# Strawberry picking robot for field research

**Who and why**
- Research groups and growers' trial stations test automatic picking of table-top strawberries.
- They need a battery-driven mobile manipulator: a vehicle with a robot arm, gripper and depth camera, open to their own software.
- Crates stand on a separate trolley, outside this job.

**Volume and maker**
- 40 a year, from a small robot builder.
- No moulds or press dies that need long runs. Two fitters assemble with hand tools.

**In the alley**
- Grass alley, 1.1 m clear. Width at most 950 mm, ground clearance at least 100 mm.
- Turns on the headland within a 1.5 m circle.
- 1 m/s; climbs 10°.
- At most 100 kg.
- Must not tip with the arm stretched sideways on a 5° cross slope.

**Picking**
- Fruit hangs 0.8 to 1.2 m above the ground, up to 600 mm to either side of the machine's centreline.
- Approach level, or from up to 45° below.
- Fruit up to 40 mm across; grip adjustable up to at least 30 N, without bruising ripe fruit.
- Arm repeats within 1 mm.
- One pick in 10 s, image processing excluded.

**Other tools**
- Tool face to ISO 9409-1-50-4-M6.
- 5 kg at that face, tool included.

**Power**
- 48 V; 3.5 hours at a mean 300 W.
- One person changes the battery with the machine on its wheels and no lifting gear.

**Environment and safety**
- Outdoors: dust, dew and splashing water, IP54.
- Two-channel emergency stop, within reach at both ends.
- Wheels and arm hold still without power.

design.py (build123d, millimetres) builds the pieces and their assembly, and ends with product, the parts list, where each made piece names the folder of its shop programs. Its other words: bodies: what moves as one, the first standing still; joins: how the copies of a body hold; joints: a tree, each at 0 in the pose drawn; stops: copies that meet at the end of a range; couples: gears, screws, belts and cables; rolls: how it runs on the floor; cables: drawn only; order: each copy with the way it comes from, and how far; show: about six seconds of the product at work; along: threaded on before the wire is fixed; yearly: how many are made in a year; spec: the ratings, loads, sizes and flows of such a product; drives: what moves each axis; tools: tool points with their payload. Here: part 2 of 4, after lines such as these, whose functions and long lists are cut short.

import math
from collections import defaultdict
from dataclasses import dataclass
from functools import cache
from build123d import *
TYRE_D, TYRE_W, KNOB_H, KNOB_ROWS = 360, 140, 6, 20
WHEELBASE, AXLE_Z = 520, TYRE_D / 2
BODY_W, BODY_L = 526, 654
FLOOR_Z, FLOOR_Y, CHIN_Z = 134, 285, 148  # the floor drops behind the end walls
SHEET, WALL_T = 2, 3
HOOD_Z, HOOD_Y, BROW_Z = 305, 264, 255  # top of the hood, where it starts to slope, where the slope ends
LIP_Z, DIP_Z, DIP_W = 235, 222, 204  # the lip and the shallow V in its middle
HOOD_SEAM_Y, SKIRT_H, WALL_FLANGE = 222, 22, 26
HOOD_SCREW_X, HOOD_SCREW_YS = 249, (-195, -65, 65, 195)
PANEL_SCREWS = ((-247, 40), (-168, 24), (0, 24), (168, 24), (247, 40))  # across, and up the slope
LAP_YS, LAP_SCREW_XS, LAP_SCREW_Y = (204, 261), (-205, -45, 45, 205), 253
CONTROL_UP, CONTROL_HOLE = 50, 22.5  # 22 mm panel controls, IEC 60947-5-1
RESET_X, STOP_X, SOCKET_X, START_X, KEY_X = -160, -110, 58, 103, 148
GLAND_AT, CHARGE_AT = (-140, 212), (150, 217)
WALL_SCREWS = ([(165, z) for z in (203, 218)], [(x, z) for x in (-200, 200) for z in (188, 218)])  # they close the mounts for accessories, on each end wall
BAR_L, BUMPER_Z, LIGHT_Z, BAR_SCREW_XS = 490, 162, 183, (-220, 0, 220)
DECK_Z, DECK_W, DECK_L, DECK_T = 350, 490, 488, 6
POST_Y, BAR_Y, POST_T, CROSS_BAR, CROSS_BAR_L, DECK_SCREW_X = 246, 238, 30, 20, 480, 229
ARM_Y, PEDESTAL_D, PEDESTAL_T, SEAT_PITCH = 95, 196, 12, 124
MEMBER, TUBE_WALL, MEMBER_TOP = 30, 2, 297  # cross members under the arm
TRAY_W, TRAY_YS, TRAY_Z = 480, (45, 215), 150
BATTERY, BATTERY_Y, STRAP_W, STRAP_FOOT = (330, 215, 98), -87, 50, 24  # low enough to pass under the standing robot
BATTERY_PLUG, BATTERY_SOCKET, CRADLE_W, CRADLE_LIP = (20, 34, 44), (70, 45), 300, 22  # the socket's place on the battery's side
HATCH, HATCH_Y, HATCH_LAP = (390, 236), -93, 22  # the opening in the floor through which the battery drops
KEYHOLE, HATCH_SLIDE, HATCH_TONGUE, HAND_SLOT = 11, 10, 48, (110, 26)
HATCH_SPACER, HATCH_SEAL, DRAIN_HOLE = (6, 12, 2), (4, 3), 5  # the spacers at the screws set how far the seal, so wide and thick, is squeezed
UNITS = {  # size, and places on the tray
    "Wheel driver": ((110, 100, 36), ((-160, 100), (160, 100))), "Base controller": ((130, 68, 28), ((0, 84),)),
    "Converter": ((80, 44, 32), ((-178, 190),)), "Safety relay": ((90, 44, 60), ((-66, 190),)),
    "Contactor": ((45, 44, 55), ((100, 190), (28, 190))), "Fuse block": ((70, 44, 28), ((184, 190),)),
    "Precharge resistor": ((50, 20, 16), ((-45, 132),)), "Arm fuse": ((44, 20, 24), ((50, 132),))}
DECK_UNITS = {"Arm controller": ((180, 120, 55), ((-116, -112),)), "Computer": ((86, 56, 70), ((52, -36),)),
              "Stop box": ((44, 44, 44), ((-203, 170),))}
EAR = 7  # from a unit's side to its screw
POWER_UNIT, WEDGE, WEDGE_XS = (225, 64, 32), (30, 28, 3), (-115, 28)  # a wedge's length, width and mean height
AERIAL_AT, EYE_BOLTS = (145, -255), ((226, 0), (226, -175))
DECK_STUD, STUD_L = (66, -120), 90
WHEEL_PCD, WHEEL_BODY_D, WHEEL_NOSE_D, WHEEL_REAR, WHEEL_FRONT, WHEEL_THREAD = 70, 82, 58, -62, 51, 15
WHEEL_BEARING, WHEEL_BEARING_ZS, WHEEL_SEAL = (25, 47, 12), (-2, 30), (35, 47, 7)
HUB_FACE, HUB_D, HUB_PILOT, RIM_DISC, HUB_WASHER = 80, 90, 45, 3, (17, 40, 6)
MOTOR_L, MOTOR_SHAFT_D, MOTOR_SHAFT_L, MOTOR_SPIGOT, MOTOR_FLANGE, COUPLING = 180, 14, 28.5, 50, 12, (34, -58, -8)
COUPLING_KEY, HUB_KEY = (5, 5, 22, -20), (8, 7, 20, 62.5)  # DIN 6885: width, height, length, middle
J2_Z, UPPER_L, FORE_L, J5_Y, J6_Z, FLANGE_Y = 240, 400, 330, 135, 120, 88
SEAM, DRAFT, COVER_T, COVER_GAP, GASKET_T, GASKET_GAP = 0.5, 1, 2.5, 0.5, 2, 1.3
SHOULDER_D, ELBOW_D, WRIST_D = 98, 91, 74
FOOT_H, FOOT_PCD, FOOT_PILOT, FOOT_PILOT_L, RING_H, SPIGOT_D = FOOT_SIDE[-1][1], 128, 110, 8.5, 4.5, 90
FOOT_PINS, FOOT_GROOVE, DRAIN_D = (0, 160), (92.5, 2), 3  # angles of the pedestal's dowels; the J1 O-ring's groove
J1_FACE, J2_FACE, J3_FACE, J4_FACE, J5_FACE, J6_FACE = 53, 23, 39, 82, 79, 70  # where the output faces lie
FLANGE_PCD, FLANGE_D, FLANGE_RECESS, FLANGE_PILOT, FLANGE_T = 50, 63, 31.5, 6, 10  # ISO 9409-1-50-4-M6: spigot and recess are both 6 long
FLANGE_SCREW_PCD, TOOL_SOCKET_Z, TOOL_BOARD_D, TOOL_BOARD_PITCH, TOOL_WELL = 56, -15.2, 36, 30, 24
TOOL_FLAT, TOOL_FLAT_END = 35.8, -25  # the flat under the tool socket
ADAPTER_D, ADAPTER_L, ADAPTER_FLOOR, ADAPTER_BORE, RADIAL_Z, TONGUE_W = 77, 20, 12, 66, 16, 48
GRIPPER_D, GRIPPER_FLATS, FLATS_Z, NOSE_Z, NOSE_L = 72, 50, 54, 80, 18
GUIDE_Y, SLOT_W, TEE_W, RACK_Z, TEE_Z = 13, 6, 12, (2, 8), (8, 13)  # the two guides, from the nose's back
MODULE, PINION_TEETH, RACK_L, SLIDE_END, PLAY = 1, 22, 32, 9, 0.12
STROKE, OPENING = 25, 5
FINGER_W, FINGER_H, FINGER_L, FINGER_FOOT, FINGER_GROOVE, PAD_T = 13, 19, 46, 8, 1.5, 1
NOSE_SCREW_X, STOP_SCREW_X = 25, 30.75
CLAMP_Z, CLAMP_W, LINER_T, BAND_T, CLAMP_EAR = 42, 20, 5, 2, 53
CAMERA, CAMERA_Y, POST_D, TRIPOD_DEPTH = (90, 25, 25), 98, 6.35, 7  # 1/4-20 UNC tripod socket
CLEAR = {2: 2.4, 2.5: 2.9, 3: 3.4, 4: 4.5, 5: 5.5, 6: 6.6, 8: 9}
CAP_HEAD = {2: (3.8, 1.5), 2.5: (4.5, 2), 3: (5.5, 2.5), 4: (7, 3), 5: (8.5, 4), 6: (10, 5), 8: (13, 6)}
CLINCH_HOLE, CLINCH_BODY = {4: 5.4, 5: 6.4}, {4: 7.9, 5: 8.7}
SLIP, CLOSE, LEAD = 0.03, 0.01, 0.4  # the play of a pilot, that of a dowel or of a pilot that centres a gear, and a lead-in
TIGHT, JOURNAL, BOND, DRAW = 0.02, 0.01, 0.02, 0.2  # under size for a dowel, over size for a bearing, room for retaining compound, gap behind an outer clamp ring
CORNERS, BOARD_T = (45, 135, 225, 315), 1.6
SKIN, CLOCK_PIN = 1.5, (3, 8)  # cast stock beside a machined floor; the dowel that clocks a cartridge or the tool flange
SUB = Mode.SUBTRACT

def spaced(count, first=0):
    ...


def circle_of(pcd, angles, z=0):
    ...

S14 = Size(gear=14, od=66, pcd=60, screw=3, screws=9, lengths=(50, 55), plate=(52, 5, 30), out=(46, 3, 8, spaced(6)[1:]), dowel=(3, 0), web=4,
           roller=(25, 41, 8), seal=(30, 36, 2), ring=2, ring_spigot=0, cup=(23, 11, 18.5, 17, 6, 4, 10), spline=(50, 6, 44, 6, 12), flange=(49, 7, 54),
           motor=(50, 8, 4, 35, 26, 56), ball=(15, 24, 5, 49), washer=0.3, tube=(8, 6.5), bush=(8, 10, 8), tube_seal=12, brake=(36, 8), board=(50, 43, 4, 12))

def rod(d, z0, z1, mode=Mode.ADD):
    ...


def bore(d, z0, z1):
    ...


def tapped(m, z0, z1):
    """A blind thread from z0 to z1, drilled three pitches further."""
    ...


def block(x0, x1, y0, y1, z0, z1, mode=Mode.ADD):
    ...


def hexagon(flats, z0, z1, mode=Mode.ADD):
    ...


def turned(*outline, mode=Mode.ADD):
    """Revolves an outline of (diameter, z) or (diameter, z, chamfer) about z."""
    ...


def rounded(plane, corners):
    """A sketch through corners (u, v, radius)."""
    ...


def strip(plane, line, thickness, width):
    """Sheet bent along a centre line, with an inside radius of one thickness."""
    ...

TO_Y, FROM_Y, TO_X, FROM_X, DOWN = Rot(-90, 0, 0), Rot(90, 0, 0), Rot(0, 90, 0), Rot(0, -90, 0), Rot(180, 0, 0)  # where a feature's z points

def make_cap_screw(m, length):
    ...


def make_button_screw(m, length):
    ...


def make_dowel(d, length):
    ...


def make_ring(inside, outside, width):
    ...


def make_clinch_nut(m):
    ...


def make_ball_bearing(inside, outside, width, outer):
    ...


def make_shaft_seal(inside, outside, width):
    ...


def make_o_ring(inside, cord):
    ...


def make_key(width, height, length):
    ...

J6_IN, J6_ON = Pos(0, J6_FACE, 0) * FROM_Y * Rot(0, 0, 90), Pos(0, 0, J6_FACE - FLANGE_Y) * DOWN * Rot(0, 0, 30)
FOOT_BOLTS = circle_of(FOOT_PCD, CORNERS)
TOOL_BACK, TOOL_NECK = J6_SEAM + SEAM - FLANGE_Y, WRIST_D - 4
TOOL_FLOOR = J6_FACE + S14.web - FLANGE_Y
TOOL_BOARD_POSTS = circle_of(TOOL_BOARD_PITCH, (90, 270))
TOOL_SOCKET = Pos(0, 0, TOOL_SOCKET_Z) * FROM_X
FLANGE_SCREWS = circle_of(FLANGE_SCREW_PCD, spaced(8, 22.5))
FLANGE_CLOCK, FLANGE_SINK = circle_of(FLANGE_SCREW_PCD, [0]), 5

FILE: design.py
@cache
def make_tool_housing():
    face, floor = J6_FACE - FLANGE_Y, J6_FACE - FLANGE_Y - S14.head
    with BuildPart() as housing:
        turned((S14.od + 1, TOOL_BACK, 0.3), (TOOL_NECK, TOOL_BACK, 0.3), (TOOL_NECK, TOOL_BACK + RING_H), (WRIST_D, TOOL_BACK + RING_H), (WRIST_D, -FLANGE_PILOT, 0.8),
               (FLANGE_D, -FLANGE_PILOT, LEAD), (FLANGE_D, -FLANGE_T), (TOOL_BOARD_D + 2, -FLANGE_T), (TOOL_BOARD_D + 2, TOOL_FLOOR), (TOOL_WELL, TOOL_FLOOR), (TOOL_WELL, face),
               (S14.plate[0], face), (S14.plate[0], floor, LEAD), (S14.od + 1, floor))
        with Locations([J6_ON * p for p in circle_of(S14.out[0], S14.out[3])]):
            bore(CLEAR[3], -S14.web, 0)
            bore(6, -S14.web, FLANGE_T + face)
        with Locations([J6_ON * p for p in circle_of(S14.out[0], [S14.dowel[1]])]):
            bore(S14.dowel[0] + CLOSE, FLANGE_T + face, 0)
        with Locations(FLANGE_SCREWS):
            bore(2.5, floor, -FLANGE_T)
        with Locations(TOOL_BOARD_POSTS):
            bore(2, face, TOOL_FLOOR)
        with Locations(FLANGE_CLOCK):
            bore(CLOCK_PIN[0] - TIGHT, floor, -FLANGE_T)
        block(-WRIST_D, -TOOL_FLAT, -WRIST_D, WRIST_D, TOOL_FLAT_END, 0, SUB)
        with Locations(TOOL_SOCKET):
            bore(8, TOOL_FLAT - 6, WRIST_D)  # M8 x 0.5
            bore(7.5, TOOL_FLAT - 7.5, WRIST_D / 2)
            bore(4.2, 0, WRIST_D / 2)
    return housing.part


@cache
def make_tool_flange():
    with BuildPart() as flange:  # ISO 9409-1-50-4-M6
        turned((0, -FLANGE_T + 2.5), (TOOL_BOARD_D + 2, -FLANGE_T + 2.5), (TOOL_BOARD_D + 2, -FLANGE_T), (FLANGE_D - SLIP, -FLANGE_T, LEAD), (FLANGE_D - SLIP, 0, LEAD),
               (FLANGE_RECESS, 0, LEAD), (FLANGE_RECESS, -FLANGE_PILOT), (0, -FLANGE_PILOT))
        with Locations(circle_of(FLANGE_PCD, CORNERS)):
            bore(6, -FLANGE_T, 0)
        with Locations(circle_of(FLANGE_PCD, [90])):
            bore(6 + CLOSE, -FLANGE_T, 0)  # H7
        with Locations(FLANGE_CLOCK):
            bore(CLOCK_PIN[0] + CLOSE, -FLANGE_T, 0)
        with Locations(FLANGE_SCREWS):
            bore(CLEAR[2.5], -FLANGE_T, 0)
            bore(5, -FLANGE_SINK, 0)
    return flange.part


@cache
def make_tool_board():
    with BuildPart() as board:
        rod(TOOL_BOARD_D, 0, BOARD_T)
        with Locations(TOOL_BOARD_POSTS):
            bore(2.2, 0, BOARD_T)
    return board.part


@cache
def make_tool_socket():
    with BuildPart() as socket:  # M8, eight pins, IEC 61076-2-104
        rod(8, -5, 8)
        block(-6.5, 6.5, -6.5, 6.5, 0, 2)
    return socket.part


TOOL_PLUG = TOOL_SOCKET * Pos(0, 0, TOOL_FLAT + 2)
LEAD_OUTLET, LEAD_D, LEAD_BEND, LEAD_TURN, LEAD_COUPLING_L = Pos(0, 0, 17.5) * FROM_Y, 4.5, 20, Rot(0, 0, 27) * Rot(0, 87, 0), 80
LEAD_CORNER = LEAD_OUTLET * Pos(0, 0, 69)
LEAD_COUPLING = LEAD_CORNER * LEAD_TURN * Pos(0, 0, 21)


@cache
def make_tool_lead():
    with BuildPart() as lead:  # angled M8 plug, a short bend of cable, M12 coupling
        turned((8, 0), (11, 0, 0.6), (11, 9, 0.6), (9, 9), (9, 11), (11, 11), (11, 23, 2), (0, 23), (0, 6), (8, 6))
        with Locations(LEAD_OUTLET):
            turned((0, 0), (10, 0), (10, 14), (6.5, 26), (0, 26))
        with Locations(LEAD_COUPLING):
            turned((0, 0), (8, 0), (12, 4), (12, 22), (15, 24), (15, 52), (12, 54), (12, LEAD_COUPLING_L - 4), (14, LEAD_COUPLING_L - 3), (14, LEAD_COUPLING_L), (0, LEAD_COUPLING_L))
        for frame, d, z0, z1 in ((Location(), 11, 1.5, 7.5), (LEAD_COUPLING, 15, 28, 48)):  # knurls
            with Locations([frame * place for place in circle_of(d, spaced(16))]):
                block(-0.35, 1, -0.4, 0.4, z0, z1, SUB)
        start = LEAD_OUTLET * Pos(0, 0, 25)
        with BuildLine() as bend:
            FilletPolyline(start.position, LEAD_CORNER.position, (LEAD_COUPLING * Pos(0, 0, 1)).position, radius=LEAD_BEND)
        with BuildSketch(Plane(start)):
            Circle(LEAD_D / 2)
        sweep(path=bend.line)
    return lead.part


RADIAL_SCREWS = [Rot(0, 0, a) * Pos(0, 0, RADIAL_Z) * TO_X for a in (70, 110, 250, 290)]
RADIAL_SEAT, SUNK_HEAD = ADAPTER_D / 2 - 0.4, 6.72  # ISO 10642 M3
GRIP_LEAD, GRIP_LEAD_HOLE, BUSH_SEAT = Rot(0, 0, 170) * Pos(0, 0, ADAPTER_FLOOR / 2) * TO_X, 5.5, (8, 8)  # where the gripper's lead comes out


@cache
def make_sunk_screw(m, length):
    with BuildPart() as screw:
        turned((0, -length), (m, -length, 0.12 * m), (m, (m - SUNK_HEAD) / 2), (SUNK_HEAD, 0), (0, 0))
        hexagon(2, -1.4, 0, SUB)
    return screw.part


@cache
def make_adapter():
    skirt = SEAM - FLANGE_PILOT
    with BuildPart() as adapter:  # centres on the ISO 9409-1 spigot
        turned((20, 0, LEAD), (FLANGE_D, 0), (FLANGE_D, skirt, LEAD), (ADAPTER_D, skirt, 0.8),
               (ADAPTER_D, ADAPTER_L, 0.3), (ADAPTER_BORE, ADAPTER_L, LEAD), (ADAPTER_BORE, ADAPTER_FLOOR), (20, ADAPTER_FLOOR))
        with BuildSketch(Plane.XY.offset(ADAPTER_FLOOR)) as relief:  # leaves two tongues
            Circle(ADAPTER_D)
            Circle(GRIPPER_D / 2, mode=SUB)
            Rectangle(TONGUE_W, 3 * ADAPTER_D, mode=SUB)
            fillet([v for v in relief.vertices() if abs(abs(v.X) - TONGUE_W / 2) < 0.01 and abs(v.Y) < GRIPPER_D / 2], 3)
        extrude(amount=ADAPTER_L, mode=SUB)
        with Locations(circle_of(FLANGE_PCD, CORNERS)):
            bore(CLEAR[6], 0, ADAPTER_FLOOR)
            bore(11, 5, ADAPTER_FLOOR)
        with Locations(circle_of(FLANGE_PCD, [90])):
            bore(6 - TIGHT, 0, ADAPTER_FLOOR)
        with Locations(RADIAL_SCREWS):
            bore(CLEAR[3], ADAPTER_BORE / 2 - 1, ADAPTER_D)
            with Locations((0, 0, RADIAL_SEAT)):
                Cone(SUNK_HEAD / 2 - 2, SUNK_HEAD / 2 + 2, 4, mode=SUB)
        with Locations(GRIP_LEAD):
            bore(GRIP_LEAD_HOLE, 0, ADAPTER_D)
            d, floor = BUSH_SEAT[0], ADAPTER_D / 2 - BUSH_SEAT[1]
            turned((0, floor - 0.3 * d), (d, floor), (d, ADAPTER_D), (0, ADAPTER_D), mode=SUB)
    return adapter.part


@cache
def make_lead_bush():
    d, depth = BUSH_SEAT
    with BuildPart() as bush:  # the seat squeezes it onto the lead
        turned((LEAD_D, 1 - depth), (d + 0.6, 1 - depth, 0.6), (d + 0.6, 0), (d + 2, 0), (d + 2, 2), (LEAD_D + 1.5, 10), (LEAD_D, 10))
    return bush.part


GRIP_MOTOR = (36, 50, 32, 20)  # diameter, length, screw circle, spigot
GRIP_WALL, PINION_POCKET = 7, MODULE * (PINION_TEETH + 2) + 1
NOSE_SCREWS = [Pos(x, 0, 0) for x in (-NOSE_SCREW_X, NOSE_SCREW_X)]
STOP_SCREWS = [Pos(side * STOP_SCREW_X, -side * GUIDE_Y, 0) for side in (-1, 1)]


@cache
def make_gripper_body():
    wall = NOSE_Z - GRIP_WALL
    with BuildPart() as body:
        turned((56, ADAPTER_FLOOR, 0.3), (ADAPTER_BORE - PLAY, ADAPTER_FLOOR, LEAD), (ADAPTER_BORE - PLAY, ADAPTER_L + 0.3), (GRIPPER_D, ADAPTER_L + 0.3, 0.5), (GRIPPER_D, NOSE_Z, 0.3),
               (PINION_POCKET - SLIP, NOSE_Z), (PINION_POCKET - SLIP, NOSE_Z + 1.8, LEAD), (GRIP_MOTOR[3], NOSE_Z + 1.8), (GRIP_MOTOR[3], wall, 0.3), (42, wall), (42, FLATS_Z - 4), (56, FLATS_Z - 4))
        for side in (-1, 1):
            block(-40, 40, side * GRIPPER_FLATS / 2, side * 40, FLATS_Z, NOSE_Z, SUB)
        with Locations(circle_of(GRIP_MOTOR[2], CORNERS)):
            bore(CLEAR[3], wall, NOSE_Z)
            bore(6, NOSE_Z - 3.4, NOSE_Z)
        with Locations(NOSE_SCREWS):
            tapped(4, NOSE_Z, NOSE_Z - 8)
        with Locations(STOP_SCREWS):
            tapped(2.5, NOSE_Z, NOSE_Z - 5)
        with Locations(RADIAL_SCREWS):
            bore(3, 27, ADAPTER_BORE / 2)
    return body.part


@cache
def make_gripper_nose():
    with BuildPart() as nose:
        rod(GRIPPER_D, 0, NOSE_L)
        block(-40, 40, -GRIPPER_FLATS / 2, GRIPPER_FLATS / 2, 0, NOSE_L, Mode.INTERSECT)
        chamfer(nose.edges().group_by(Axis.Z)[-1], 1)
        bore(PINION_POCKET, 0, RACK_Z[1])
        for y in (-GUIDE_Y, GUIDE_Y):
            block(-40, 40, y - SLOT_W / 2, y + SLOT_W / 2, RACK_Z[0], NOSE_L, SUB)
            block(-40, 40, y - TEE_W / 2, y + TEE_W / 2, *TEE_Z, SUB)
        with Locations(NOSE_SCREWS):
            bore(CLEAR[4], 0, NOSE_L)
            bore(7.5, NOSE_L - 5, NOSE_L)
        with Locations(STOP_SCREWS):
            bore(CLEAR[2.5], 0, RACK_Z[0])
    return nose.part


BACKLASH, PINION_R, PINION_W = 0.08, MODULE * PINION_TEETH / 2, RACK_Z[1] - RACK_Z[0] - 0.3
PINION_KEY = (2, 4)  # width, and reach from the axis


@cache
def make_pinion():
    base, tip, root, angle = PINION_R * math.cos(math.radians(20)), PINION_R + MODULE, PINION_R - 1.25 * MODULE, math.radians(20)
    involute = lambda a: math.tan(a) - a
    half = lambda r: (math.pi * MODULE / 2 - BACKLASH) / (2 * PINION_R) + involute(angle) - involute(math.acos(min(base / r, 1)))
    flank = [Vector(r * math.cos(half(r)), r * math.sin(half(r))) for r in (base, (base + PINION_R) / 2, PINION_R, (PINION_R + tip) / 2, tip)]
    foot = flank[0] * ((root - 0.3) / base)
    with BuildSketch() as tooth:
        with BuildLine():
            edges = [Line(foot, flank[0]), Spline(*flank)]
            mirror(edges, Plane.XZ)
            Line(flank[-1], (flank[-1].X, -flank[-1].Y))
            Line(foot, (foot.X, -foot.Y))
        make_face()
    with BuildPart() as pinion:
        with BuildSketch():
            Circle(root)
            with PolarLocations(0, PINION_TEETH):
                add(tooth.sketch)
        extrude(amount=PINION_W)
        bore(6, 0, PINION_W)
        block(0, PINION_KEY[1], -PINION_KEY[0] / 2, PINION_KEY[0] / 2, 0, PINION_W, SUB)
    return pinion.part


# A jaw's frame has x = 0 at its gripping face, and its rack in the guide at -y
RACK_END = STOP_SCREW_X - CAP_HEAD[2.5][0] / 2 - STROKE
RACK_TAIL, RACK_GAPS = RACK_END - RACK_L, [k * math.pi * MODULE for k in range(-9, 2)]
JAW_PIN_D, JAW_PINS = 2.5, [Pos(-k * math.pi * MODULE, -GUIDE_Y - 0.8, 0) for k in (3.5, 7.5)]  # behind two teeth
FINGER_Z, FINGER_SCREWS = NOSE_L + 0.3, [Pos(x, -GUIDE_Y, 0) for x in (-5, 5)]


@cache
def make_rack():
    flank, half = math.tan(math.radians(20)), (math.pi * MODULE / 2 + BACKLASH) / 2
    with BuildPart() as rack:
        block(RACK_TAIL, RACK_END, MODULE - PINION_R, PLAY - GUIDE_Y - SLOT_W / 2, RACK_Z[0] + PLAY, RACK_Z[1] + PLAY / 2)
        with BuildSketch():
            with Locations([(x, -PINION_R) for x in RACK_GAPS]):
                Polygon(*[(side * (half + y * flank), y) for side, y in ((-1, -1.25 * MODULE), (1, -1.25 * MODULE), (1, 1.2 * MODULE), (-1, 1.2 * MODULE))], align=None)
        extrude(amount=NOSE_L, mode=SUB)
        with Locations(JAW_PINS):
            bore(JAW_PIN_D + 0.05, 0, NOSE_L)
    return rack.part


@cache
def make_jaw_slide():
    foot, top = TEE_Z[0] + PLAY / 2, FINGER_Z + FINGER_GROOVE
    with BuildPart() as slide:
        with Locations((0, -GUIDE_Y, 0)):
            block(RACK_TAIL, SLIDE_END, PLAY - TEE_W / 2, TEE_W / 2 - PLAY, foot, TEE_Z[1] - PLAY / 2)
            block(RACK_TAIL, SLIDE_END, PLAY / 2 - SLOT_W / 2, SLOT_W / 2 - PLAY / 2, foot, top)
        with Locations(FINGER_SCREWS):
            bore(3, foot, top)
        with Locations(JAW_PINS):
            bore(JAW_PIN_D - TIGHT, foot, top)
    return slide.part


@cache
def make_finger():
    back, inner, outer = PAD_T + FINGER_W, SLOT_W / 2 - GUIDE_Y, -GUIDE_Y - 5.5
    with BuildPart() as finger:
        block(PAD_T, back, -FINGER_H / 2, FINGER_H / 2, 0, FINGER_L)
        fillet(finger.edges().filter_by(Axis.X).group_by(Axis.Z)[-1], 3)
        fillet([e for e in finger.faces().sort_by(Axis.X)[-1].edges() if e.center().Z > 1], 2)
        extrude(rounded(Plane.XY, ((-SLIDE_END, inner, 1), (-SLIDE_END, outer, 2), (back, outer, 3), (back, 0, 0), (PAD_T, 0, 0), (PAD_T, inner, 0))), FINGER_FOOT)
        block(-back, back, inner - SLOT_W, inner, 0, FINGER_GROOVE, SUB)  # straddles the slide, which keeps the finger from twisting
        with Locations(FINGER_SCREWS):
            bore(CLEAR[3], 0, FINGER_FOOT)
    return finger.part


@cache
def make_finger_pad():
    with BuildPart() as pad:
        with BuildSketch():
            RectangleRounded(20, FINGER_H - 2, 2.5)
        extrude(amount=PAD_T)
    return pad.part


@cache
def make_gripper_motor():
    d, length, pcd, spigot = GRIP_MOTOR
    with BuildPart() as motor:
        turned((0, -length), (d, -length, 1), (d, -14), (d + 2, -14), (d + 2, 0, 0.4), (spigot - SLIP, 0), (spigot - SLIP, 2, 0.3), (6.1, 2), (6.1, -10), (0, -10))
        with Locations(circle_of(pcd, CORNERS)):
            bore(3, -7, 0)
    return motor.part


@cache
def make_gripper_shaft():
    end = GRIP_WALL + RACK_Z[1] - 0.5
    with BuildPart() as shaft:
        turned((0, -10), (6 - SLIP, -10), (6 - SLIP, end, 0.3), (0, end))
        block(0, PINION_KEY[1] - 0.1, SLIP - PINION_KEY[0] / 2, PINION_KEY[0] / 2 - SLIP, GRIP_WALL + RACK_Z[0] + 0.3, end - 0.5)
    return shaft.part


BAND_D = GRIPPER_D + 2 * LINER_T
BOSS_TOP, EAR_GAP = BAND_D / 2 + 17, 1.5


@cache
def make_clamp_band(upper):
    with BuildPart() as band:
        turned((BAND_D, -CLAMP_W / 2), (BAND_D + 2 * BAND_T, -CLAMP_W / 2, 0.6), (BAND_D + 2 * BAND_T, CLAMP_W / 2, 0.6), (BAND_D, CLAMP_W / 2))
        with BuildSketch(Plane.XZ.offset(-EAR_GAP)):
            SlotCenterToCenter(2 * CLAMP_EAR, CLAMP_W)
        extrude(amount=-BAND_T)
        if upper:
            with Locations(TO_Y):
                hexagon(13, BAND_D / 2, BOSS_TOP)
                bore(POST_D, BAND_D / 2 + 4, BOSS_TOP)
        bore(BAND_D, -CLAMP_W, CLAMP_W)
        block(-70, 70, -70, EAR_GAP, -CLAMP_W, CLAMP_W, SUB)
        with Locations([Pos(x, 0, 0) * TO_Y for x in (-CLAMP_EAR, CLAMP_EAR)]):
            bore(6 if upper else CLEAR[6], 0, 10)
    return band.part


@cache
def make_clamp_liner():
    edge, rim = CLAMP_W / 2, BAND_D + 2 * BAND_T
    with BuildPart() as liner:
        turned((GRIPPER_D - 0.6, -edge - 2.5, 1), (rim, -edge - 2.5, 1), (rim, -edge), (BAND_D, -edge), (BAND_D, edge), (rim, edge), (rim, edge + 2.5, 1), (GRIPPER_D - 0.6, edge + 2.5, 1))
        block(-70, 70, -70, EAR_GAP, -CLAMP_W, CLAMP_W, SUB)
    return liner.part


@cache
def make_clamp_screw():
    with BuildPart() as screw:
        turned((0, -35), (6, -35, 0.7), (6, 0), (12, 0), (12, 2), (7.3, 4.6), (0, 4.6))
        block(-3, 3, -0.6, 0.6, 2, 5, SUB)
        block(-0.6, 0.6, -3, 3, 2, 5, SUB)
    return screw.part


POST_L = 45


@cache
def make_camera_post():
    return make_dowel(POST_D, POST_L)


LENSES = ((-32, 8), (-13, 16), (18, 8), (33, 7))  # imager, projector, imager, colour imager


@cache
def make_camera_case():
    wide, high, deep = CAMERA
    with BuildPart() as case:
        with BuildSketch(Plane.XY.offset(-deep / 2)):
            SlotOverall(wide, high)
        extrude(amount=deep)
        fillet(case.edges().group_by(Axis.Z)[0], 3)
        fillet(case.edges().group_by(Axis.Z)[-1], 1)
        with BuildSketch(Plane.XY.offset(deep / 2)):
            SlotOverall(wide - 4, high - 4)
        extrude(amount=-2, mode=SUB)
        for side in (TO_Y, FROM_Y):  # a sunk panel with slanted vents, above and below
            face = Plane(Pos(0, 0, -4) * side).offset(high / 2)
            with BuildSketch(face):
                SlotOverall(66, 11)
            extrude(amount=-0.3, mode=SUB)
            with BuildSketch(face):
                with Locations([(x, 0) for x in range(-27, 28, 3) if side is TO_Y or abs(x) > 4]):
                    SlotOverall(7, 1.4, 70)
            extrude(amount=-1.5, mode=SUB)
        with BuildSketch(Plane.XY.offset(-deep / 2)):  # seam of the back cover
            SlotOverall(wide - 7, high - 7)
            SlotOverall(wide - 8, high - 8, mode=SUB)
        extrude(amount=0.4, mode=SUB)
        with Locations(Pos(0, 0, -4) * FROM_Y):
            bore(POST_D, high / 2 - TRIPOD_DEPTH, high)
        block(-wide, 3 - wide / 2, -high, high, -deep / 2, -1, SUB)  # seat of the USB-C plug
    return case.part


@cache
def make_camera_face():
    with BuildPart() as face:
        with BuildSketch():
            SlotOverall(CAMERA[0] - 4, CAMERA[1] - 4)
        extrude(amount=2)
        for x, d in LENSES:
            with Locations((x, 0, 0)):
                bore(d + 0.1, 0.5, 2)
    return face.part


@cache
def make_camera_lens(d):
    with BuildPart() as lens:
        turned((0, 0.5), (d, 0.5), (d, 1.7), (0.7 * d, 1.2), (0.55 * d, 1.2), (0.3 * d, 1.8), (0, 1.9))
    return lens.part


@cache
def make_camera_plug():
    with BuildPart() as plug:
        block(-4.5, 4.5, -11, 11, 0, 15)
        block(-4, 4, -6, 6, 15, 26)
        chamfer(plug.edges().filter_by(Axis.Z), 1.2)
        turned((0, 26), (9, 26), (7, 37), (0, 37))
        with Locations((0, -8.5, 0), (0, 8.5, 0)):  # locking screws
            rod(4.6, 15, 27)
    return plug.part


# ---------------------------------------------------------------- base
END_Y, SIDE_X = BODY_L / 2, BODY_W / 2
INNER_W = BODY_W - 2 * WALL_T
SLOPE_RUN = Vector(0, END_Y + SHEET / 2 + 0.2 - HOOD_Y, HOOD_Z - SHEET / 2 - BROW_Z)
# The sloping panel's outer face at the control end: x across, y up the slope, z outward
SLOPE = Location(Plane((0, -HOOD_Y - SLOPE_RUN.Y, BROW_Z), (1, 0, 0), (0, -SLOPE_RUN.Z, SLOPE_RUN.Y))) * Pos(0, 0, SHEET / 2)
ENDS = (Rot(), Rot(0, 0, 180))
END_WALL = Pos(0, -END_Y, 0) * FROM_Y  # x across, y up, z outward
PANEL_LINE = ((-HOOD_SEAM_Y - 0.5, HOOD_Z - SHEET / 2), (-HOOD_Y, HOOD_Z - SHEET / 2), (-HOOD_Y - SLOPE_RUN.Y, BROW_Z), (-HOOD_Y - SLOPE_RUN.Y, DIP_Z))
LEDGE, LEDGE_EAR = 32, 48  # how far the tub's ledges reach up the slope
POST_SPOTS = [(x * HOOD_SCREW_X, y * POST_Y) for x in (-1, 1) for y in (-1, 1)]
HOOD_SPOTS = [(x * HOOD_SCREW_X, y) for x in (-1, 1) for y in HOOD_SCREW_YS]
SEAT_SPOTS = [(x * SEAT_PITCH / 2, ARM_Y + y * SEAT_PITCH / 2) for x in (-1, 1) for y in (-1, 1)]
DECK_SPOTS = [(x * DECK_SCREW_X, y * BAR_Y) for x in (-1, 1) for y in (-1, 1)]
STRAP_SPOTS = [(x * (BATTERY[0] / 2 + 17), BATTERY_Y + y * 15) for x in (-1, 1) for y in (-1, 1)]
HATCH_SPOTS = [(x * (HATCH[0] + HATCH_LAP) / 2, HATCH_Y + y * (HATCH[1] + HATCH_LAP) / 2) for x in (-1, 0, 1) for y in (-1, 1)]
KEYHOLE_SPOTS, PLAIN_SPOT = HATCH_SPOTS[:2] + HATCH_SPOTS[3:], HATCH_SPOTS[2]  # in the middle of the rear a keyhole would reach into the opening
DRAIN_SPOTS = [(x, BATTERY_Y + 5 * (y - BATTERY_Y)) for x, y in STRAP_SPOTS]
LAP_SPOTS = [(x, -LAP_SCREW_Y) for x in LAP_SCREW_XS]

DECK_PINS = [tuple((Pos(0, ARM_Y) * place).position)[:2] for place in circle_of(FOOT_PCD, FOOT_PINS)]
SEAT_POST_D, POST_W = 25, 15


def under_slope(up, depth):
    spot = (SLOPE * Pos(0, up, -depth)).position
    return spot.Y, spot.Z


def slope_at(y, depth):
    """The height of the slope, so far under its outer face."""
    (y0, z0), (y1, z1) = under_slope(0, depth), under_slope(1, depth)
    return y, z0 + (y - y0) * (z1 - z0) / (y1 - y0)


def both_ends(half):
    return (*half, *((-y, z) for y, z in half[::-1]))


TUB_LINE = both_ends((under_slope(LEDGE_EAR, 1.5 * SHEET), slope_at(SHEET / 2 - END_Y, 1.5 * SHEET), (SHEET / 2 - END_Y, CHIN_Z), (-FLOOR_Y, FLOOR_Z + SHEET / 2)))
BAR_SPOTS = [(x, z) for x in BAR_SCREW_XS for z in (BUMPER_Z, LIGHT_Z)]
WALL_SPOTS = [end * END_WALL * Pos(*at) for end, spots in zip(ENDS, WALL_SCREWS) for at in spots]


@cache
def make_tub():
    with BuildPart() as tub:
        strip(Plane.YZ, TUB_LINE, SHEET, INNER_W)
        for end in ENDS:
            with Locations(end * SLOPE):
                block(-232, 232, LEDGE, LEDGE_EAR + 1, -5, 0, SUB)
                with Locations(PANEL_SCREWS):
                    bore(CLINCH_HOLE[4], -5, 0)
        with Locations(END_WALL):
            with Locations(BAR_SPOTS):
                bore(CLINCH_HOLE[4], -SHEET, 0)
            with Locations(GLAND_AT):
                bore(12.5, -SHEET, 0)
        with Locations(WALL_SPOTS):
            bore(CLINCH_HOLE[4], -SHEET, 0)
        with Locations(ENDS[1] * END_WALL * Pos(-CHARGE_AT[0], CHARGE_AT[1], 0)):
            bore(CONTROL_HOLE, -SHEET, 0)
        with BuildSketch(Plane.XY.offset(FLOOR_Z)):
            with Locations((0, HATCH_Y)):
                RectangleRounded(*HATCH, 8)
            with Locations(HATCH_SPOTS):
                Circle(CLINCH_HOLE[5] / 2)
        extrude(amount=SHEET, mode=SUB)
    return tub.part


@cache
def make_battery_hatch():
    """It hangs by keyholes on five loosened screws until it is pulled back by the hand slot; the sixth goes in last and comes out first."""
    with BuildPart() as hatch:  # carries the battery, and has the tub's drain holes
        with BuildSketch():
            with Locations((0, HATCH_Y + (HATCH_SLIDE - HATCH_TONGUE) / 2)):
                RectangleRounded(HATCH[0] + 2 * HATCH_LAP, HATCH[1] + 2 * HATCH_LAP + HATCH_SLIDE + HATCH_TONGUE, 10)
            with Locations((0, HATCH_Y - HATCH[1] / 2 - HATCH_LAP - HATCH_TONGUE / 2 + 5)):
                SlotOverall(*HAND_SLOT, mode=SUB)
            with Locations(PLAIN_SPOT):
                Circle((CLEAR[5] + 0.5) / 2, mode=SUB)
            with Locations([(x, y + HATCH_SLIDE) for x, y in KEYHOLE_SPOTS]):
                Circle(KEYHOLE / 2, mode=SUB)
                with Locations((0, -HATCH_SLIDE / 2)):
                    SlotCenterToCenter(HATCH_SLIDE, CLEAR[5], 90, mode=SUB)
        extrude(amount=SHEET)
        for spots, d in ((STRAP_SPOTS, CLEAR[4] + 0.5), (DRAIN_SPOTS, DRAIN_HOLE)):
            with Locations(spots):
                bore(d, 0, SHEET)
    return hatch.part


@cache
def make_hatch_seal():
    wide, thick = HATCH_SEAL
    with BuildPart() as seal:  # under the floor, between the opening and the screws
        with BuildSketch():
            with Locations((0, HATCH_Y)):
                RectangleRounded(HATCH[0] + 1 + 2 * wide, HATCH[1] + 1 + 2 * wide, 8 + wide)
                RectangleRounded(HATCH[0] + 1, HATCH[1] + 1, 8, mode=SUB)
        extrude(amount=-thick)
    return seal.part


WALL_TOP = HOOD_Z - SHEET
WALL_LINE = ((-WALL_T / 2, FLOOR_Z), (-WALL_T / 2, WALL_TOP - WALL_T / 2), (-WALL_FLANGE, WALL_TOP - WALL_T / 2))


@cache
def make_side_wall():
    """The right one, with its outer face at x = 0; the left one is the same piece turned round."""
    knee, reach = WALL_TOP - 2 * WALL_T - 1, HOOD_Y - 4
    shoulder = under_slope((knee - under_slope(0, SHEET + 0.2)[1]) * SLOPE_RUN.length / SLOPE_RUN.Z, SHEET + 0.2)
    half = ((-reach, HOOD_Z), (-reach, knee), shoulder, slope_at(-END_Y, SHEET + 0.5), (-END_Y, CHIN_Z), (-FLOOR_Y, FLOOR_Z))
    with BuildPart() as wall:
        strip(Plane.XZ, WALL_LINE, WALL_T, BODY_L)
        extrude(rounded(Plane.YZ, [(y, z, 0) for y, z in both_ends(half)]), 40, both=True, mode=Mode.INTERSECT)
        with Locations([Pos(0, y * WHEELBASE / 2, AXLE_Z) * TO_X for y in (-1, 1)]):
            bore(WHEEL_NOSE_D + 0.4, -WALL_T, 0)
            for m, angles in ((6, spaced(4)), (5, CORNERS)):
                with Locations(circle_of(WHEEL_PCD, angles)):
                    bore(CLEAR[m], -WALL_T, 0)
        for spots, m in ((HOOD_SPOTS, 4), (POST_SPOTS, 5)):
            with Locations([(x - SIDE_X, y) for x, y in spots if x > 0]):
                bore(CLINCH_HOLE[m], WALL_TOP - WALL_T, WALL_TOP)
    return wall.part


def box_tube(wide, high, wall, length):
    with BuildPart() as tube:
        with BuildSketch(Plane.YZ):
            RectangleRounded(wide, high, wall)
            Rectangle(wide - 2 * wall, high - 2 * wall, mode=SUB)
        extrude(amount=length / 2, both=True)
    return tube.part


@cache
def make_cross_member():
    with BuildPart() as member:
        add(box_tube(MEMBER, MEMBER, TUBE_WALL, INNER_W))
        bore(4, -MEMBER / 2, 0)  # vent for welding
    return member.part


SEAT_POST_L, SEAT_THREAD = DECK_Z - DECK_T - MEMBER_TOP, 17


@cache
def make_seat_post():
    with BuildPart() as post:
        turned((0, 0), (SEAT_POST_D, 0, 1), (SEAT_POST_D, SEAT_POST_L, 0.5), (0, SEAT_POST_L))
        tapped(8, SEAT_POST_L, SEAT_POST_L - SEAT_THREAD)
    return post.part


def ear_spots(units):
    return [(x + side * (size[0] / 2 + EAR), y) for size, spots in units.values() for x, y in spots for side in (-1, 1)]


TRAY_LINE = ((TRAY_YS[0], FLOOR_Z + SHEET), *((y, TRAY_Z - SHEET / 2) for y in TRAY_YS), (TRAY_YS[1], FLOOR_Z + SHEET))


@cache
def make_tray():
    with BuildPart() as tray:
        strip(Plane.YZ, TRAY_LINE, SHEET, TRAY_W)
        with Locations(ear_spots(UNITS)):
            bore(CLINCH_HOLE[4], TRAY_Z - SHEET, TRAY_Z)
    return tray.part


STRAP_X, CUSHION_T = BATTERY[0] / 2 + SHEET / 2 + 0.5, 5
STRAP_H = SHEET + BATTERY[2] + 0.7 * CUSHION_T
STRAP_LINE = both_ends(((-STRAP_X - STRAP_FOOT, SHEET / 2), (-STRAP_X, SHEET / 2), (-STRAP_X, STRAP_H + SHEET / 2)))
CRADLE_Y = BATTERY[1] / 2 + SHEET / 2 + 0.5
CRADLE_LINE = both_ends(((-CRADLE_Y, CRADLE_LIP), (-CRADLE_Y, SHEET / 2)))


@cache
def make_battery_cradle():
    with BuildPart() as cradle:  # its lips hold the battery fore and aft
        strip(Plane.YZ, CRADLE_LINE, SHEET, CRADLE_W)
    return cradle.part


@cache
def make_battery_strap():
    with BuildPart() as strap:
        strip(Plane.XZ, STRAP_LINE, SHEET, STRAP_W)
        with Locations([(x, y - BATTERY_Y) for x, y in STRAP_SPOTS]):
            bore(CLINCH_HOLE[4], 0, SHEET)
    return strap.part


@cache
def make_battery_cushion():
    with BuildPart() as cushion:  # squeezed by the strap
        with BuildSketch():
            RectangleRounded(40, STRAP_W - 10, 4)
        extrude(amount=CUSHION_T)
    return cushion.part


HOOD_LINE = both_ends(((-SIDE_X - 1.4, HOOD_Z - SKIRT_H), (-SIDE_X - 1.4, HOOD_Z - SHEET / 2)))
DECK_GROMMETS, GROMMET_HOLE, GROMMET_GRIP = [(x, 85) for x in (-175, -150, -125)], 10, 0.5
GROMMETS = {  # hole, the one cable or post that it grips, and places on the hood
    "Grommet": (GROMMET_HOLE, 4.5, [(-205, 186), *DECK_GROMMETS]), "Power grommet": (14, 8.5, [(205, 186)]), "Post grommet": (32, SEAT_POST_D, SEAT_SPOTS)}


@cache
def make_hood():
    with BuildPart() as hood:
        strip(Plane.XZ, HOOD_LINE, SHEET, 2 * HOOD_SEAM_Y)
        for spots, d in ((HOOD_SPOTS, CLEAR[4] + 0.5), *((spots, hole) for hole, _, spots in GROMMETS.values())):
            with Locations(spots):
                bore(d, WALL_TOP, HOOD_Z)
    return hood.part


@cache
def make_lap_strip():
    near, far = LAP_YS
    with BuildPart() as lap:
        with BuildSketch():
            with Locations((0, -(near + far) / 2)):
                RectangleRounded(BODY_W - 2 * WALL_FLANGE - 1, far - near, 2)
            with Locations(LAP_SPOTS):
                Circle(CLINCH_HOLE[4] / 2, mode=SUB)
            with Locations((AERIAL_AT[0], -far)):  # clears the aerial's nut
                RectangleRounded(16, 28, 6, mode=SUB)
        extrude(amount=SHEET)
    return lap.part


@cache
def make_end_panel(controls):
    with BuildPart() as panel:
        strip(Plane.YZ, PANEL_LINE, SHEET, BODY_W)
        for side in (-1, 1):
            cut = ((0, DIP_Z), (side * DIP_W / 2, LIP_Z), (side * BODY_W, LIP_Z), (side * BODY_W, DIP_Z - 1), (0, DIP_Z - 1))
            extrude(rounded(Plane.XZ, [(x, z, 0) for x, z in cut]), BODY_L, both=True, mode=SUB)
        for side in (-1, 1):  # cut away round the corner posts, so that it comes off with the deck in place
            block(side * (HOOD_SCREW_X - POST_W / 2 - 0.5), side * BODY_W, -POST_Y - POST_T / 2 - 0.5, 0, WALL_TOP, HOOD_Z, SUB)
        with Locations(LAP_SPOTS):
            bore(CLEAR[4] + 0.5, WALL_TOP, HOOD_Z)
        with Locations(SLOPE):
            with Locations(PANEL_SCREWS):
                bore(CLEAR[4] + 0.5, -SHEET, 0)
            if controls:
                with Locations([(x, CONTROL_UP) for x in (RESET_X, STOP_X, SOCKET_X, START_X, KEY_X)]):
                    bore(CONTROL_HOLE, -SHEET, 0)
        if controls:
            with Locations(AERIAL_AT):
                bore(6.5, WALL_TOP, HOOD_Z)
    return panel.part


LEGEND_T = 1


@cache
def make_legend_plate(buttons):
    with BuildPart() as plate:
        with BuildSketch():
            RectangleRounded((buttons - 1) * (START_X - SOCKET_X) + 40, 34, 6)
            with GridLocations(START_X - SOCKET_X, 0, buttons, 1):
                Circle(CONTROL_HOLE / 2, mode=SUB)
        extrude(amount=LEGEND_T)
    return plate.part


@cache
def make_control(kind):
    """The part of a 22 mm control that goes in from the front."""
    head = {"stop": ((29, 0), (29, 9), (22, 9), (22, 17), (38, 17, 1), (38, 24), (30, 30), (14, 33), (0, 33.5)),
            "button": ((29, 0), (29, 7, 1.5), (24, 7), (24, 5), (22, 5), (22, 9, 1), (0, 9.5)),
            "socket": ((32, 0), (32, 4), (28, 4), (28, 17, 2), (12, 17), (12, 15), (0, 15)),
            "key": ((29, 0), (29, 8, 1.5), (20, 8), (20, 11, 0.5), (0, 11))}[kind]
    with BuildPart() as control:
        turned((0, -38), (19, -38), (19, -14), (22, -14), (22, 0), *head)
        if kind == "key":
            block(-1.5, 1.5, -9, 9, 11, 24)
    return control.part


@cache
def make_gland():
    with BuildPart() as gland:
        turned((0, -8), (12, -8), (12, 5.5), (16.7, 5.5), (16.7, 16), (15.9, 17), (12, 22), (0, 22))
        hexagon(15, 0, 3.5)
        bore(5, -8, 22)
    return gland.part


@cache
def make_grommet(hole, held, sheet):
    inside = held - GROMMET_GRIP
    with BuildPart() as grommet:
        turned((inside, -sheet - 2), (hole + 2, -sheet - 2, 0.8), (hole + 2, -sheet), (hole, -sheet), (hole, 0), (hole + 5, 0), (hole + 5, 2, 1), (inside, 2))
    return grommet.part


BUMPER, CHANNEL, LIGHT_CAP = (15, 20, 2), (22, 20, 2), 3  # high, deep, wall


@cache
def make_end_bar():
    with BuildPart() as bar:
        add(box_tube(*BUMPER, BAR_L))
        with Locations([(x, 0) for x in BAR_SCREW_XS]):
            bore(CLEAR[4], -BUMPER[1] / 2, 0)
            bore(8, 0, BUMPER[1] / 2)
    return bar.part


@cache
def make_light_channel():
    high, deep, wall = CHANNEL
    with BuildPart() as channel:
        block(-BAR_L / 2, BAR_L / 2, -high / 2, high / 2, 0, deep)
        block(-BAR_L / 2, BAR_L / 2, wall - high / 2, high / 2 - wall, wall, deep, SUB)
        with Locations([(x, 0) for x in BAR_SCREW_XS]):
            bore(CLEAR[4], 0, wall)
    return channel.part


@cache
def make_light_bar():
    half, top = CHANNEL[0] / 2 - CHANNEL[2] - 0.05, CHANNEL[1] + 5
    with BuildPart() as bar:
        extrude(rounded(Plane.YZ, ((-half, 7, 0), (half, 7, 0), (half, top, 5), (-half, top, 5))), BAR_L / 2 - LIGHT_CAP, both=True)
    return bar.part


@cache
def make_light_cap():
    half, top = CHANNEL[0] / 2 - CHANNEL[2], CHANNEL[1] + 5.5
    with BuildPart() as end:
        extrude(rounded(Plane.YZ, ((-half, CHANNEL[2], 0), (half, CHANNEL[2], 0), (half, top, 5), (-half, top, 5))), LIGHT_CAP / 2, both=True)
    return end.part


POST_H, POST_SINK, STUB_T = DECK_Z - DECK_T - WALL_TOP, 7.5, 9


@cache
def make_corner_post():
    """Its screw stands at the origin; the stub reaches toward -x under the cross bar."""
    inner, step, tip = -POST_W / 2, POST_H - CROSS_BAR, DECK_SCREW_X - HOOD_SCREW_X - 9
    with BuildPart() as post:
        extrude(rounded(Plane.XZ, ((inner, 0, 0), (-inner, 0, 0), (-inner, POST_H, 2), (inner, POST_H, 0), (inner, step, 0), (tip, step, 0), (tip, step - STUB_T, 2),
                                   (inner, step - STUB_T, 4))), POST_T / 2, both=True)
        bore(CLEAR[5], 0, POST_H)
        bore(9, POST_H - POST_SINK, POST_H)
        with Locations([(DECK_SCREW_X - HOOD_SCREW_X, y) for y in (BAR_Y - POST_Y, POST_Y - BAR_Y)]):
            bore(5, step - STUB_T, step)
    return post.part


@cache
def make_cross_bar():
    with BuildPart() as bar:
        add(box_tube(CROSS_BAR, CROSS_BAR, TUBE_WALL, CROSS_BAR_L))
        with Locations((-DECK_SCREW_X, 0), (DECK_SCREW_X, 0)):
            bore(CLEAR[5] + 0.5, -CROSS_BAR, CROSS_BAR)
    return bar.part


@cache
def make_deck():
    with BuildPart() as deck:
        with BuildSketch():
            RectangleRounded(DECK_W, DECK_L, 6)
        extrude(amount=DECK_T)
        for spots, d in ((DECK_SPOTS, CLEAR[5] + 0.5), (SEAT_SPOTS, 10), (ear_spots(DECK_UNITS), 4), ((*EYE_BOLTS, DECK_STUD), 6), (DECK_PINS, 6.1), (DECK_GROMMETS, GROMMET_HOLE)):
            with Locations(spots):
                bore(d, 0, DECK_T)
    return deck.part


@cache
def make_pedestal():
    with BuildPart() as pedestal:
        turned((0, 0), (PEDESTAL_D, 0, 0.5), (PEDESTAL_D, PEDESTAL_T, 1.5), (FOOT_PILOT - 0.05, PEDESTAL_T), (FOOT_PILOT - 0.05, PEDESTAL_T + 3, LEAD), (96, PEDESTAL_T + 3), (96, 4), (0, 4))
        with Locations([(x, y - ARM_Y) for x, y in SEAT_SPOTS]):
            bore(CLEAR[8], 0, PEDESTAL_T)
        with Locations(FOOT_BOLTS):
            bore(8, 0, PEDESTAL_T)
        with Locations(circle_of(FOOT_PCD, FOOT_PINS)):
            bore(6 - TIGHT, 0, PEDESTAL_T)
    return pedestal.part


@cache
def make_unit(name):
    """A cased unit with two screw ears, standing on z = 0"""
    wide, deep, high = (UNITS | DECK_UNITS)[name][0]
    with BuildPart() as unit:
        block(-wide / 2, wide / 2, -deep / 2, deep / 2, 0, high)
        fillet(unit.edges().filter_by(Axis.Z), 4)
        chamfer(unit.edges().group_by(Axis.Z)[-1], 1.5)
        with BuildSketch():
            SlotCenterToCenter(wide + 2 * EAR, 12)
        extrude(amount=2)
        with GridLocations(wide + 2 * EAR, 0, 2, 1):
            bore(CLEAR[4], 0, 2)
        if name == "Arm controller":  # two rows of sockets
            for z, tall, count in ((high - 16, 11, 8), (15, 8, 6)):
                with GridLocations(19, 0, count, 1):
                    block(-7, 7, -deep / 2, 5 - deep / 2, z - tall / 2, z + tall / 2, SUB)
        if name == "Wheel driver":  # cooling fins
            with GridLocations(9, 0, 11, 1):
                block(-3, 3, -deep / 4, deep, high - 10, high, SUB)
    return unit.part


@cache
def make_socket_strip():
    with BuildPart() as sockets:
        block(-6.9, 6.9, 2, 5, -3.9, 3.9)
    return sockets.part


@cache
def make_deck_stop():
    with BuildPart() as stop:
        turned((0, 0), (24, 0), (24, 10), (34, 10, 1), (34, 17), (26, 22), (0, 24))
    return stop.part


@cache
def make_battery():
    wide, deep, high = BATTERY
    with BuildPart() as battery:
        block(-wide / 2, wide / 2, -deep / 2, deep / 2, 0, high)
        fillet(battery.edges(), 5)
        with Locations(Pos(wide / 2, *BATTERY_SOCKET) * TO_X):
            bore(26, -14, 0)
    return battery.part


@cache
def make_battery_plug():
    thick, wide, high = BATTERY_PLUG
    with BuildPart() as plug:  # angled, with its lead upward
        block(0, thick, -wide / 2, wide / 2, -wide / 2, high - wide / 2)
        fillet(plug.edges().filter_by(Axis.X), 5)
        with Locations(TO_X):
            rod(26, -13, 0)
    return plug.part


UNIT_TILT = math.atan2(DECK_UNITS["Computer"][0][2] - DECK_UNITS["Arm controller"][0][2], WEDGE_XS[1] - WEDGE_XS[0])


@cache
def make_wedge():
    length, wide, high = WEDGE
    rise = length / 2 * math.tan(UNIT_TILT)
    with BuildPart() as wedge:
        extrude(rounded(Plane.XZ, ((-length / 2, 0, 0), (length / 2, 0, 0), (length / 2, high + rise, 0), (-length / 2, high - rise, 0))), wide / 2, both=True)
    return wedge.part


@cache
def make_power_unit():
    wide, deep, high = POWER_UNIT
    with BuildPart() as unit:
        block(-wide / 2, wide / 2, -deep / 2, deep / 2, 0, high)
        chamfer(unit.edges().group_by(Axis.Z)[-1], 4)
        with GridLocations(22, 0, 9, 1):
            block(-4, 4, 8 - deep / 2, deep / 2 - 8, high - 1.5, high, SUB)
    return unit.part


@cache
def make_aerial():
    with BuildPart() as aerial:
        turned((0, -8), (6.35, -8), (6.35, 0), (11, 0), (11, 24, 1), (0, 24))
        with Locations(Pos(0, 0, 18) * Rot(0, 0, 14) * FROM_X):
            turned((0, -6), (11, -6, 2), (11, 30), (13, 34), (11, 135, 3), (0, 135))
    return aerial.part


@cache
def make_eye_bolt():
    with BuildPart() as bolt:
        turned((0, -9), (6, -9, 0.6), (6, 0), (14, 0), (12, 6), (0, 6))
        with Locations(Pos(0, 0, 15) * TO_X):
            Torus(9.5, 2.5)
    return bolt.part


@cache
def make_foot_socket():
    with BuildPart() as socket:
        rod(12, -7, 0)
        turned((0, 0), (16, 0), (16, 3), (14, 3), (14, 16, 1), (0, 16))
    return socket.part


# ---------------------------------------------------------------- wheel drive: z runs outward along the axle
BEARING_IN, BEARING_OUT = WHEEL_BEARING_ZS
HUB_BACK, COLLAR, AXLE_END = BEARING_OUT + WHEEL_BEARING[2], BEARING_IN - 4, HUB_FACE + 28
HUB_KEYWAY = WHEEL_BEARING[0] / 2 + 0.4 * HUB_KEY[1] + 0.2


@cache
def make_wheel_housing():
    seat, width = WHEEL_BEARING[1] + BOND, WHEEL_BEARING[2]
    with BuildPart() as housing:
        turned((MOTOR_SPIGOT, WHEEL_REAR, LEAD), (WHEEL_BODY_D, WHEEL_REAR, 1), (WHEEL_BODY_D, -WALL_T, 0.5), (WHEEL_NOSE_D, -WALL_T), (WHEEL_NOSE_D, WHEEL_FRONT, 1), (seat, WHEEL_FRONT, 0.6),
               (seat, BEARING_OUT), (seat - 5, BEARING_OUT), (seat - 5, BEARING_IN + width), (seat, BEARING_IN + width), (seat, BEARING_IN - 2, LEAD), (MOTOR_SPIGOT, BEARING_IN - 2))
        with Locations(circle_of(WHEEL_PCD, spaced(4))):
            tapped(6, -WALL_T, -WALL_T - WHEEL_THREAD)
        with Locations(circle_of(WHEEL_PCD, CORNERS)):
            bore(CLEAR[5], WHEEL_REAR, -WALL_T)
    return housing.part


def keyseat(key, d):
    width, height, length, middle = key
    return Pos(d / 2 - 0.6 * height, 0, middle) * TO_X


@cache
def make_axle():
    d, tail = WHEEL_BEARING[0], WHEEL_REAR + MOTOR_SHAFT_L + 1
    with BuildPart() as axle:
        turned((0, tail), (MOTOR_SHAFT_D - 0.02, tail, 0.6), (MOTOR_SHAFT_D - 0.02, COLLAR), (d + 5, COLLAR, 0.5), (d + 5, BEARING_IN), (d + JOURNAL, BEARING_IN), (d + JOURNAL, HUB_BACK - 0.5),
               (d - SLIP, HUB_BACK), (d - SLIP, HUB_FACE - 4, 0.6), (16, HUB_FACE - 4), (16, AXLE_END, 1.3), (0, AXLE_END))
        for key, on in ((COUPLING_KEY, MOTOR_SHAFT_D), (HUB_KEY, d)):
            with Locations(keyseat(key, on)):
                add(make_key(*key[:3]), mode=SUB)
    return axle.part


@cache
def make_axle_spacer():
    return make_ring(WHEEL_BEARING[0] + 0.2, 30, BEARING_OUT - BEARING_IN - WHEEL_BEARING[2])


@cache
def make_hub():
    d = WHEEL_BEARING[0]
    with BuildPart() as hub:
        turned((d, HUB_BACK, 0.5), (31, HUB_BACK), (31, HUB_BACK + 0.6), (WHEEL_SEAL[0], HUB_BACK + 0.6, 0.6), (WHEEL_SEAL[0], WHEEL_FRONT + 2), (44, WHEEL_FRONT + 2, 0.5), (44, HUB_FACE - 11),
               (HUB_D, HUB_FACE - 11, 1), (HUB_D, HUB_FACE, 1), (HUB_PILOT - 0.1, HUB_FACE), (HUB_PILOT - 0.1, HUB_FACE + RIM_DISC, 0.6), (HUB_WASHER[1] + 0.5, HUB_FACE + RIM_DISC),
               (HUB_WASHER[1] + 0.5, HUB_FACE - 2), (d, HUB_FACE - 2, 0.5))
        block(0, HUB_KEYWAY, -HUB_KEY[0] / 2, HUB_KEY[0] / 2, HUB_BACK, HUB_FACE, SUB)
        with Locations(circle_of(WHEEL_PCD, CORNERS)):
            bore(8, HUB_FACE - 11, HUB_FACE)
    return hub.part


@cache
def make_lock_nut():
    with BuildPart() as nut:
        hexagon(24, 0, 14.8)
        turned((0, 0), (27.7, 0, 1.5), (27.7, 14.8, 1.5), (0, 14.8), mode=Mode.INTERSECT)
        turned((0, 14.8), (22.6, 14.8), (22.6, 19.6, 1.7), (0, 19.6))
        bore(16, 0, 20)
    return nut.part


@cache
def make_coupling():
    d, back, front = COUPLING
    with BuildPart() as coupling:
        turned((MOTOR_SHAFT_D, back, LEAD), (d, back, 0.8), (d, front, 0.8), (MOTOR_SHAFT_D, front, LEAD))
        block(0, MOTOR_SHAFT_D / 2 + 2.3, -2.5, 2.5, back, front, SUB)
    return coupling.part


@cache
def make_wheel_motor():
    with BuildPart() as motor:
        turned((0, -MOTOR_L), (54, -MOTOR_L, 3), (54, 20 - MOTOR_L), (60, 20 - MOTOR_L, 1), (60, -76), (57, -76), (57, -72), (60, -72), (60, 0), (MOTOR_SPIGOT - SLIP, 0), (MOTOR_SPIGOT - SLIP, 3, LEAD),
               (MOTOR_SHAFT_D + 0.1, 3), (MOTOR_SHAFT_D + 0.1, -20), (0, -20))
        with BuildSketch():
            RectangleRounded(62, 62, 5)
        extrude(amount=-MOTOR_FLANGE)
        bore(MOTOR_SHAFT_D + 0.1, -20, 0)
        with Locations(circle_of(WHEEL_PCD, CORNERS)):
            bore(5, -MOTOR_FLANGE, 0)
    return motor.part


@cache
def make_wheel_motor_shaft():
    with BuildPart() as shaft:
        turned((0, -20), (MOTOR_SHAFT_D - 0.02, -20), (MOTOR_SHAFT_D - 0.02, MOTOR_SHAFT_L, 0.5), (0, MOTOR_SHAFT_L))
        block(0, MOTOR_SHAFT_D / 2 + 2, -2.49, 2.49, 5, 5 + COUPLING_KEY[2])
    return shaft.part


RIM_D, RIM_W, TYRE_Z = 152, 104, HUB_FACE + 2  # 6 inch rim


@cache
def make_rim():
    near, far = TYRE_Z - RIM_W / 2, TYRE_Z + RIM_W / 2
    with BuildPart() as rim:
        turned((HUB_PILOT, HUB_FACE), (RIM_D - 24, HUB_FACE), (RIM_D - 24, near + 24), (RIM_D - 4, near + 14), (RIM_D - 4, near - 2), (RIM_D + 24, near - 2), (RIM_D + 24, near), (RIM_D, near),
               (RIM_D, near + 15), (RIM_D - 20, near + 25), (RIM_D - 20, far - 25), (RIM_D, far - 15), (RIM_D, far), (RIM_D + 24, far), (RIM_D + 24, far + 2), (RIM_D - 4, far + 2),
               (RIM_D - 4, far - 14), (RIM_D - 24, far - 24), (RIM_D - 24, HUB_FACE + RIM_DISC), (HUB_PILOT, HUB_FACE + RIM_DISC))
        with Locations(circle_of(WHEEL_PCD, CORNERS)):
            bore(CLEAR[8], HUB_FACE, HUB_FACE + RIM_DISC)
    return rim.part


def tyre_section(inset):
    """Half of the carcass, from the bead to the crown: radius, and distance from the middle."""
    crown, half = TYRE_D / 2 - KNOB_H - inset, TYRE_W / 2 - inset
    return ((RIM_D / 2 + 13, RIM_W / 2 - inset), (108, half - 4), (132, half), (crown - 17, half - 9), (crown - 4, half - 33), (crown, 0))


def tyre_body(inset):
    side = tyre_section(inset)
    with BuildPart() as body:
        with BuildSketch(Plane.XZ):
            with BuildLine():
                Spline(*side, *((r, -z) for r, z in side[-2::-1]))
                Polyline(side[0], (RIM_D / 2, side[0][1]), (RIM_D / 2, -side[0][1]), (side[0][0], -side[0][1]))
            make_face()
        revolve(axis=Axis.Z)
    return body.part


# Knobs: radius of the top, distance from the middle, tilt, slant, length across, step round the tyre in rows
KNOBS = ((TYRE_D / 2 - 0.6, 12, 3, 25, 26, 0), (TYRE_D / 2 - 4.6, 37, 16, -20, 22, 0.5), (TYRE_D / 2 - 17.5, 61, 48, 10, 20, 0.1))


@cache
def make_tyre():
    with BuildPart() as tyre:
        add(tyre_body(0))
        for top, across, tilt, slant, length, step in KNOBS:
            with Locations([Rot(0, 0, (row + step + (side > 0) / 2 + 0.2) * 360 / KNOB_ROWS) * Pos(top, 0, side * across) * Rot(0, -side * tilt, 0) * Rot(side * slant, 0, 0)
                            for row in range(KNOB_ROWS) for side in (-1, 1)]):
                block(-KNOB_H - 3, 0, -8, 8, -length / 2, length / 2)
        add(tyre_body(6), mode=SUB)
    return tyre.part


# ---------------------------------------------------------------- list of pieces
PIECES, SHAPES = {}, {}
WHITE, BLUE, CREAM, RED, BLACK_ALU = "#e9e5df paint", "#7d9bd2 paint", "#d9d3c2 paint", "#e01830 paint", "black anodised"
ALU, CAST, STEEL, SHAFT_STEEL, SHEET_ALU = "aluminium 6061-T6", "aluminium A356", "mild steel S235", "steel C45", "aluminium 5052-H32"


def made(name, material, finish, make, *sizes, **more):
    PIECES[name] = {"folder": name.lower().replace(" ", "_"), "material": material, "finish": finish, **more}
    SHAPES[name] = make, sizes


def bought(name, sold_as, material, finish, grams, make, *sizes, **more):
    PIECES[name] = {"bought": sold_as, "material": material, "finish": finish, "grams": grams, **more}
    SHAPES[name] = make, sizes


def standard(name, sold_as, make, *sizes, **more):
    PIECES[name] = {"bought": sold_as, **more}
    SHAPES[name] = make, sizes
    return name


def thread(male, d, pitch, z0, z1, frame=Location()):
    return {"male": male, "d": d, "pitch": pitch, "from": spot(frame, 0, 0, z0), "to": spot(frame, 0, 0, z1)}


def spot(frame, *point):
    return [round(v, 3) for v in (frame * Pos(*point)).position]


def way(frame, *direction):
    return [round(v, 6) for v in ((frame * Pos(*direction)).position - frame.position).normalized()]


def cap(m, length):
    return standard(f"Cap screw M{m}x{length} with thread lock", f"ISO4762 M{m}x{length}", make_cap_screw, m, length, finish="zinc steel")


def button(m, length):
    return standard(f"Button screw M{m}x{length} with nylon patch", f"ISO7380 M{m}x{length}", make_button_screw, m, length, finish="zinc steel")


def clinch(m):
    return standard(f"Clinch nut M{m}", f"CLINCH M{m}", make_clinch_nut, m, finish="zinc steel")


def dowel(d, length):
    return standard(f"Dowel {d}x{length}", f"ISO2338 {d}x{length}", make_dowel, d, length)


def o_ring(inside, cord):
    return standard(f"O-ring {inside}x{cord}", f"ORING {inside}x{cord}", make_o_ring, inside, cord, finish="black rubber")


BEARING_NUMBERS = {(20, 32, 7): 6804, (15, 24, 5): 6802, (25, 47, 12): 6005}


def ball_bearing(size):
    return [standard(f"Bearing {BEARING_NUMBERS[size]} {ring} ring", f"BEARING {BEARING_NUMBERS[size]}", make_ball_bearing, *size, ring == "outer") for ring in ("outer", "inner")]


def shaft_seal(size):
    name = "Shaft seal {}x{}x{}".format(*size)
    bought(name, "radial shaft seal {} x {} x {}, NBR".format(*size), "rubber NBR", "black rubber", round(size[1] * size[2] / 28, 1), make_shaft_seal, *size)
    return name
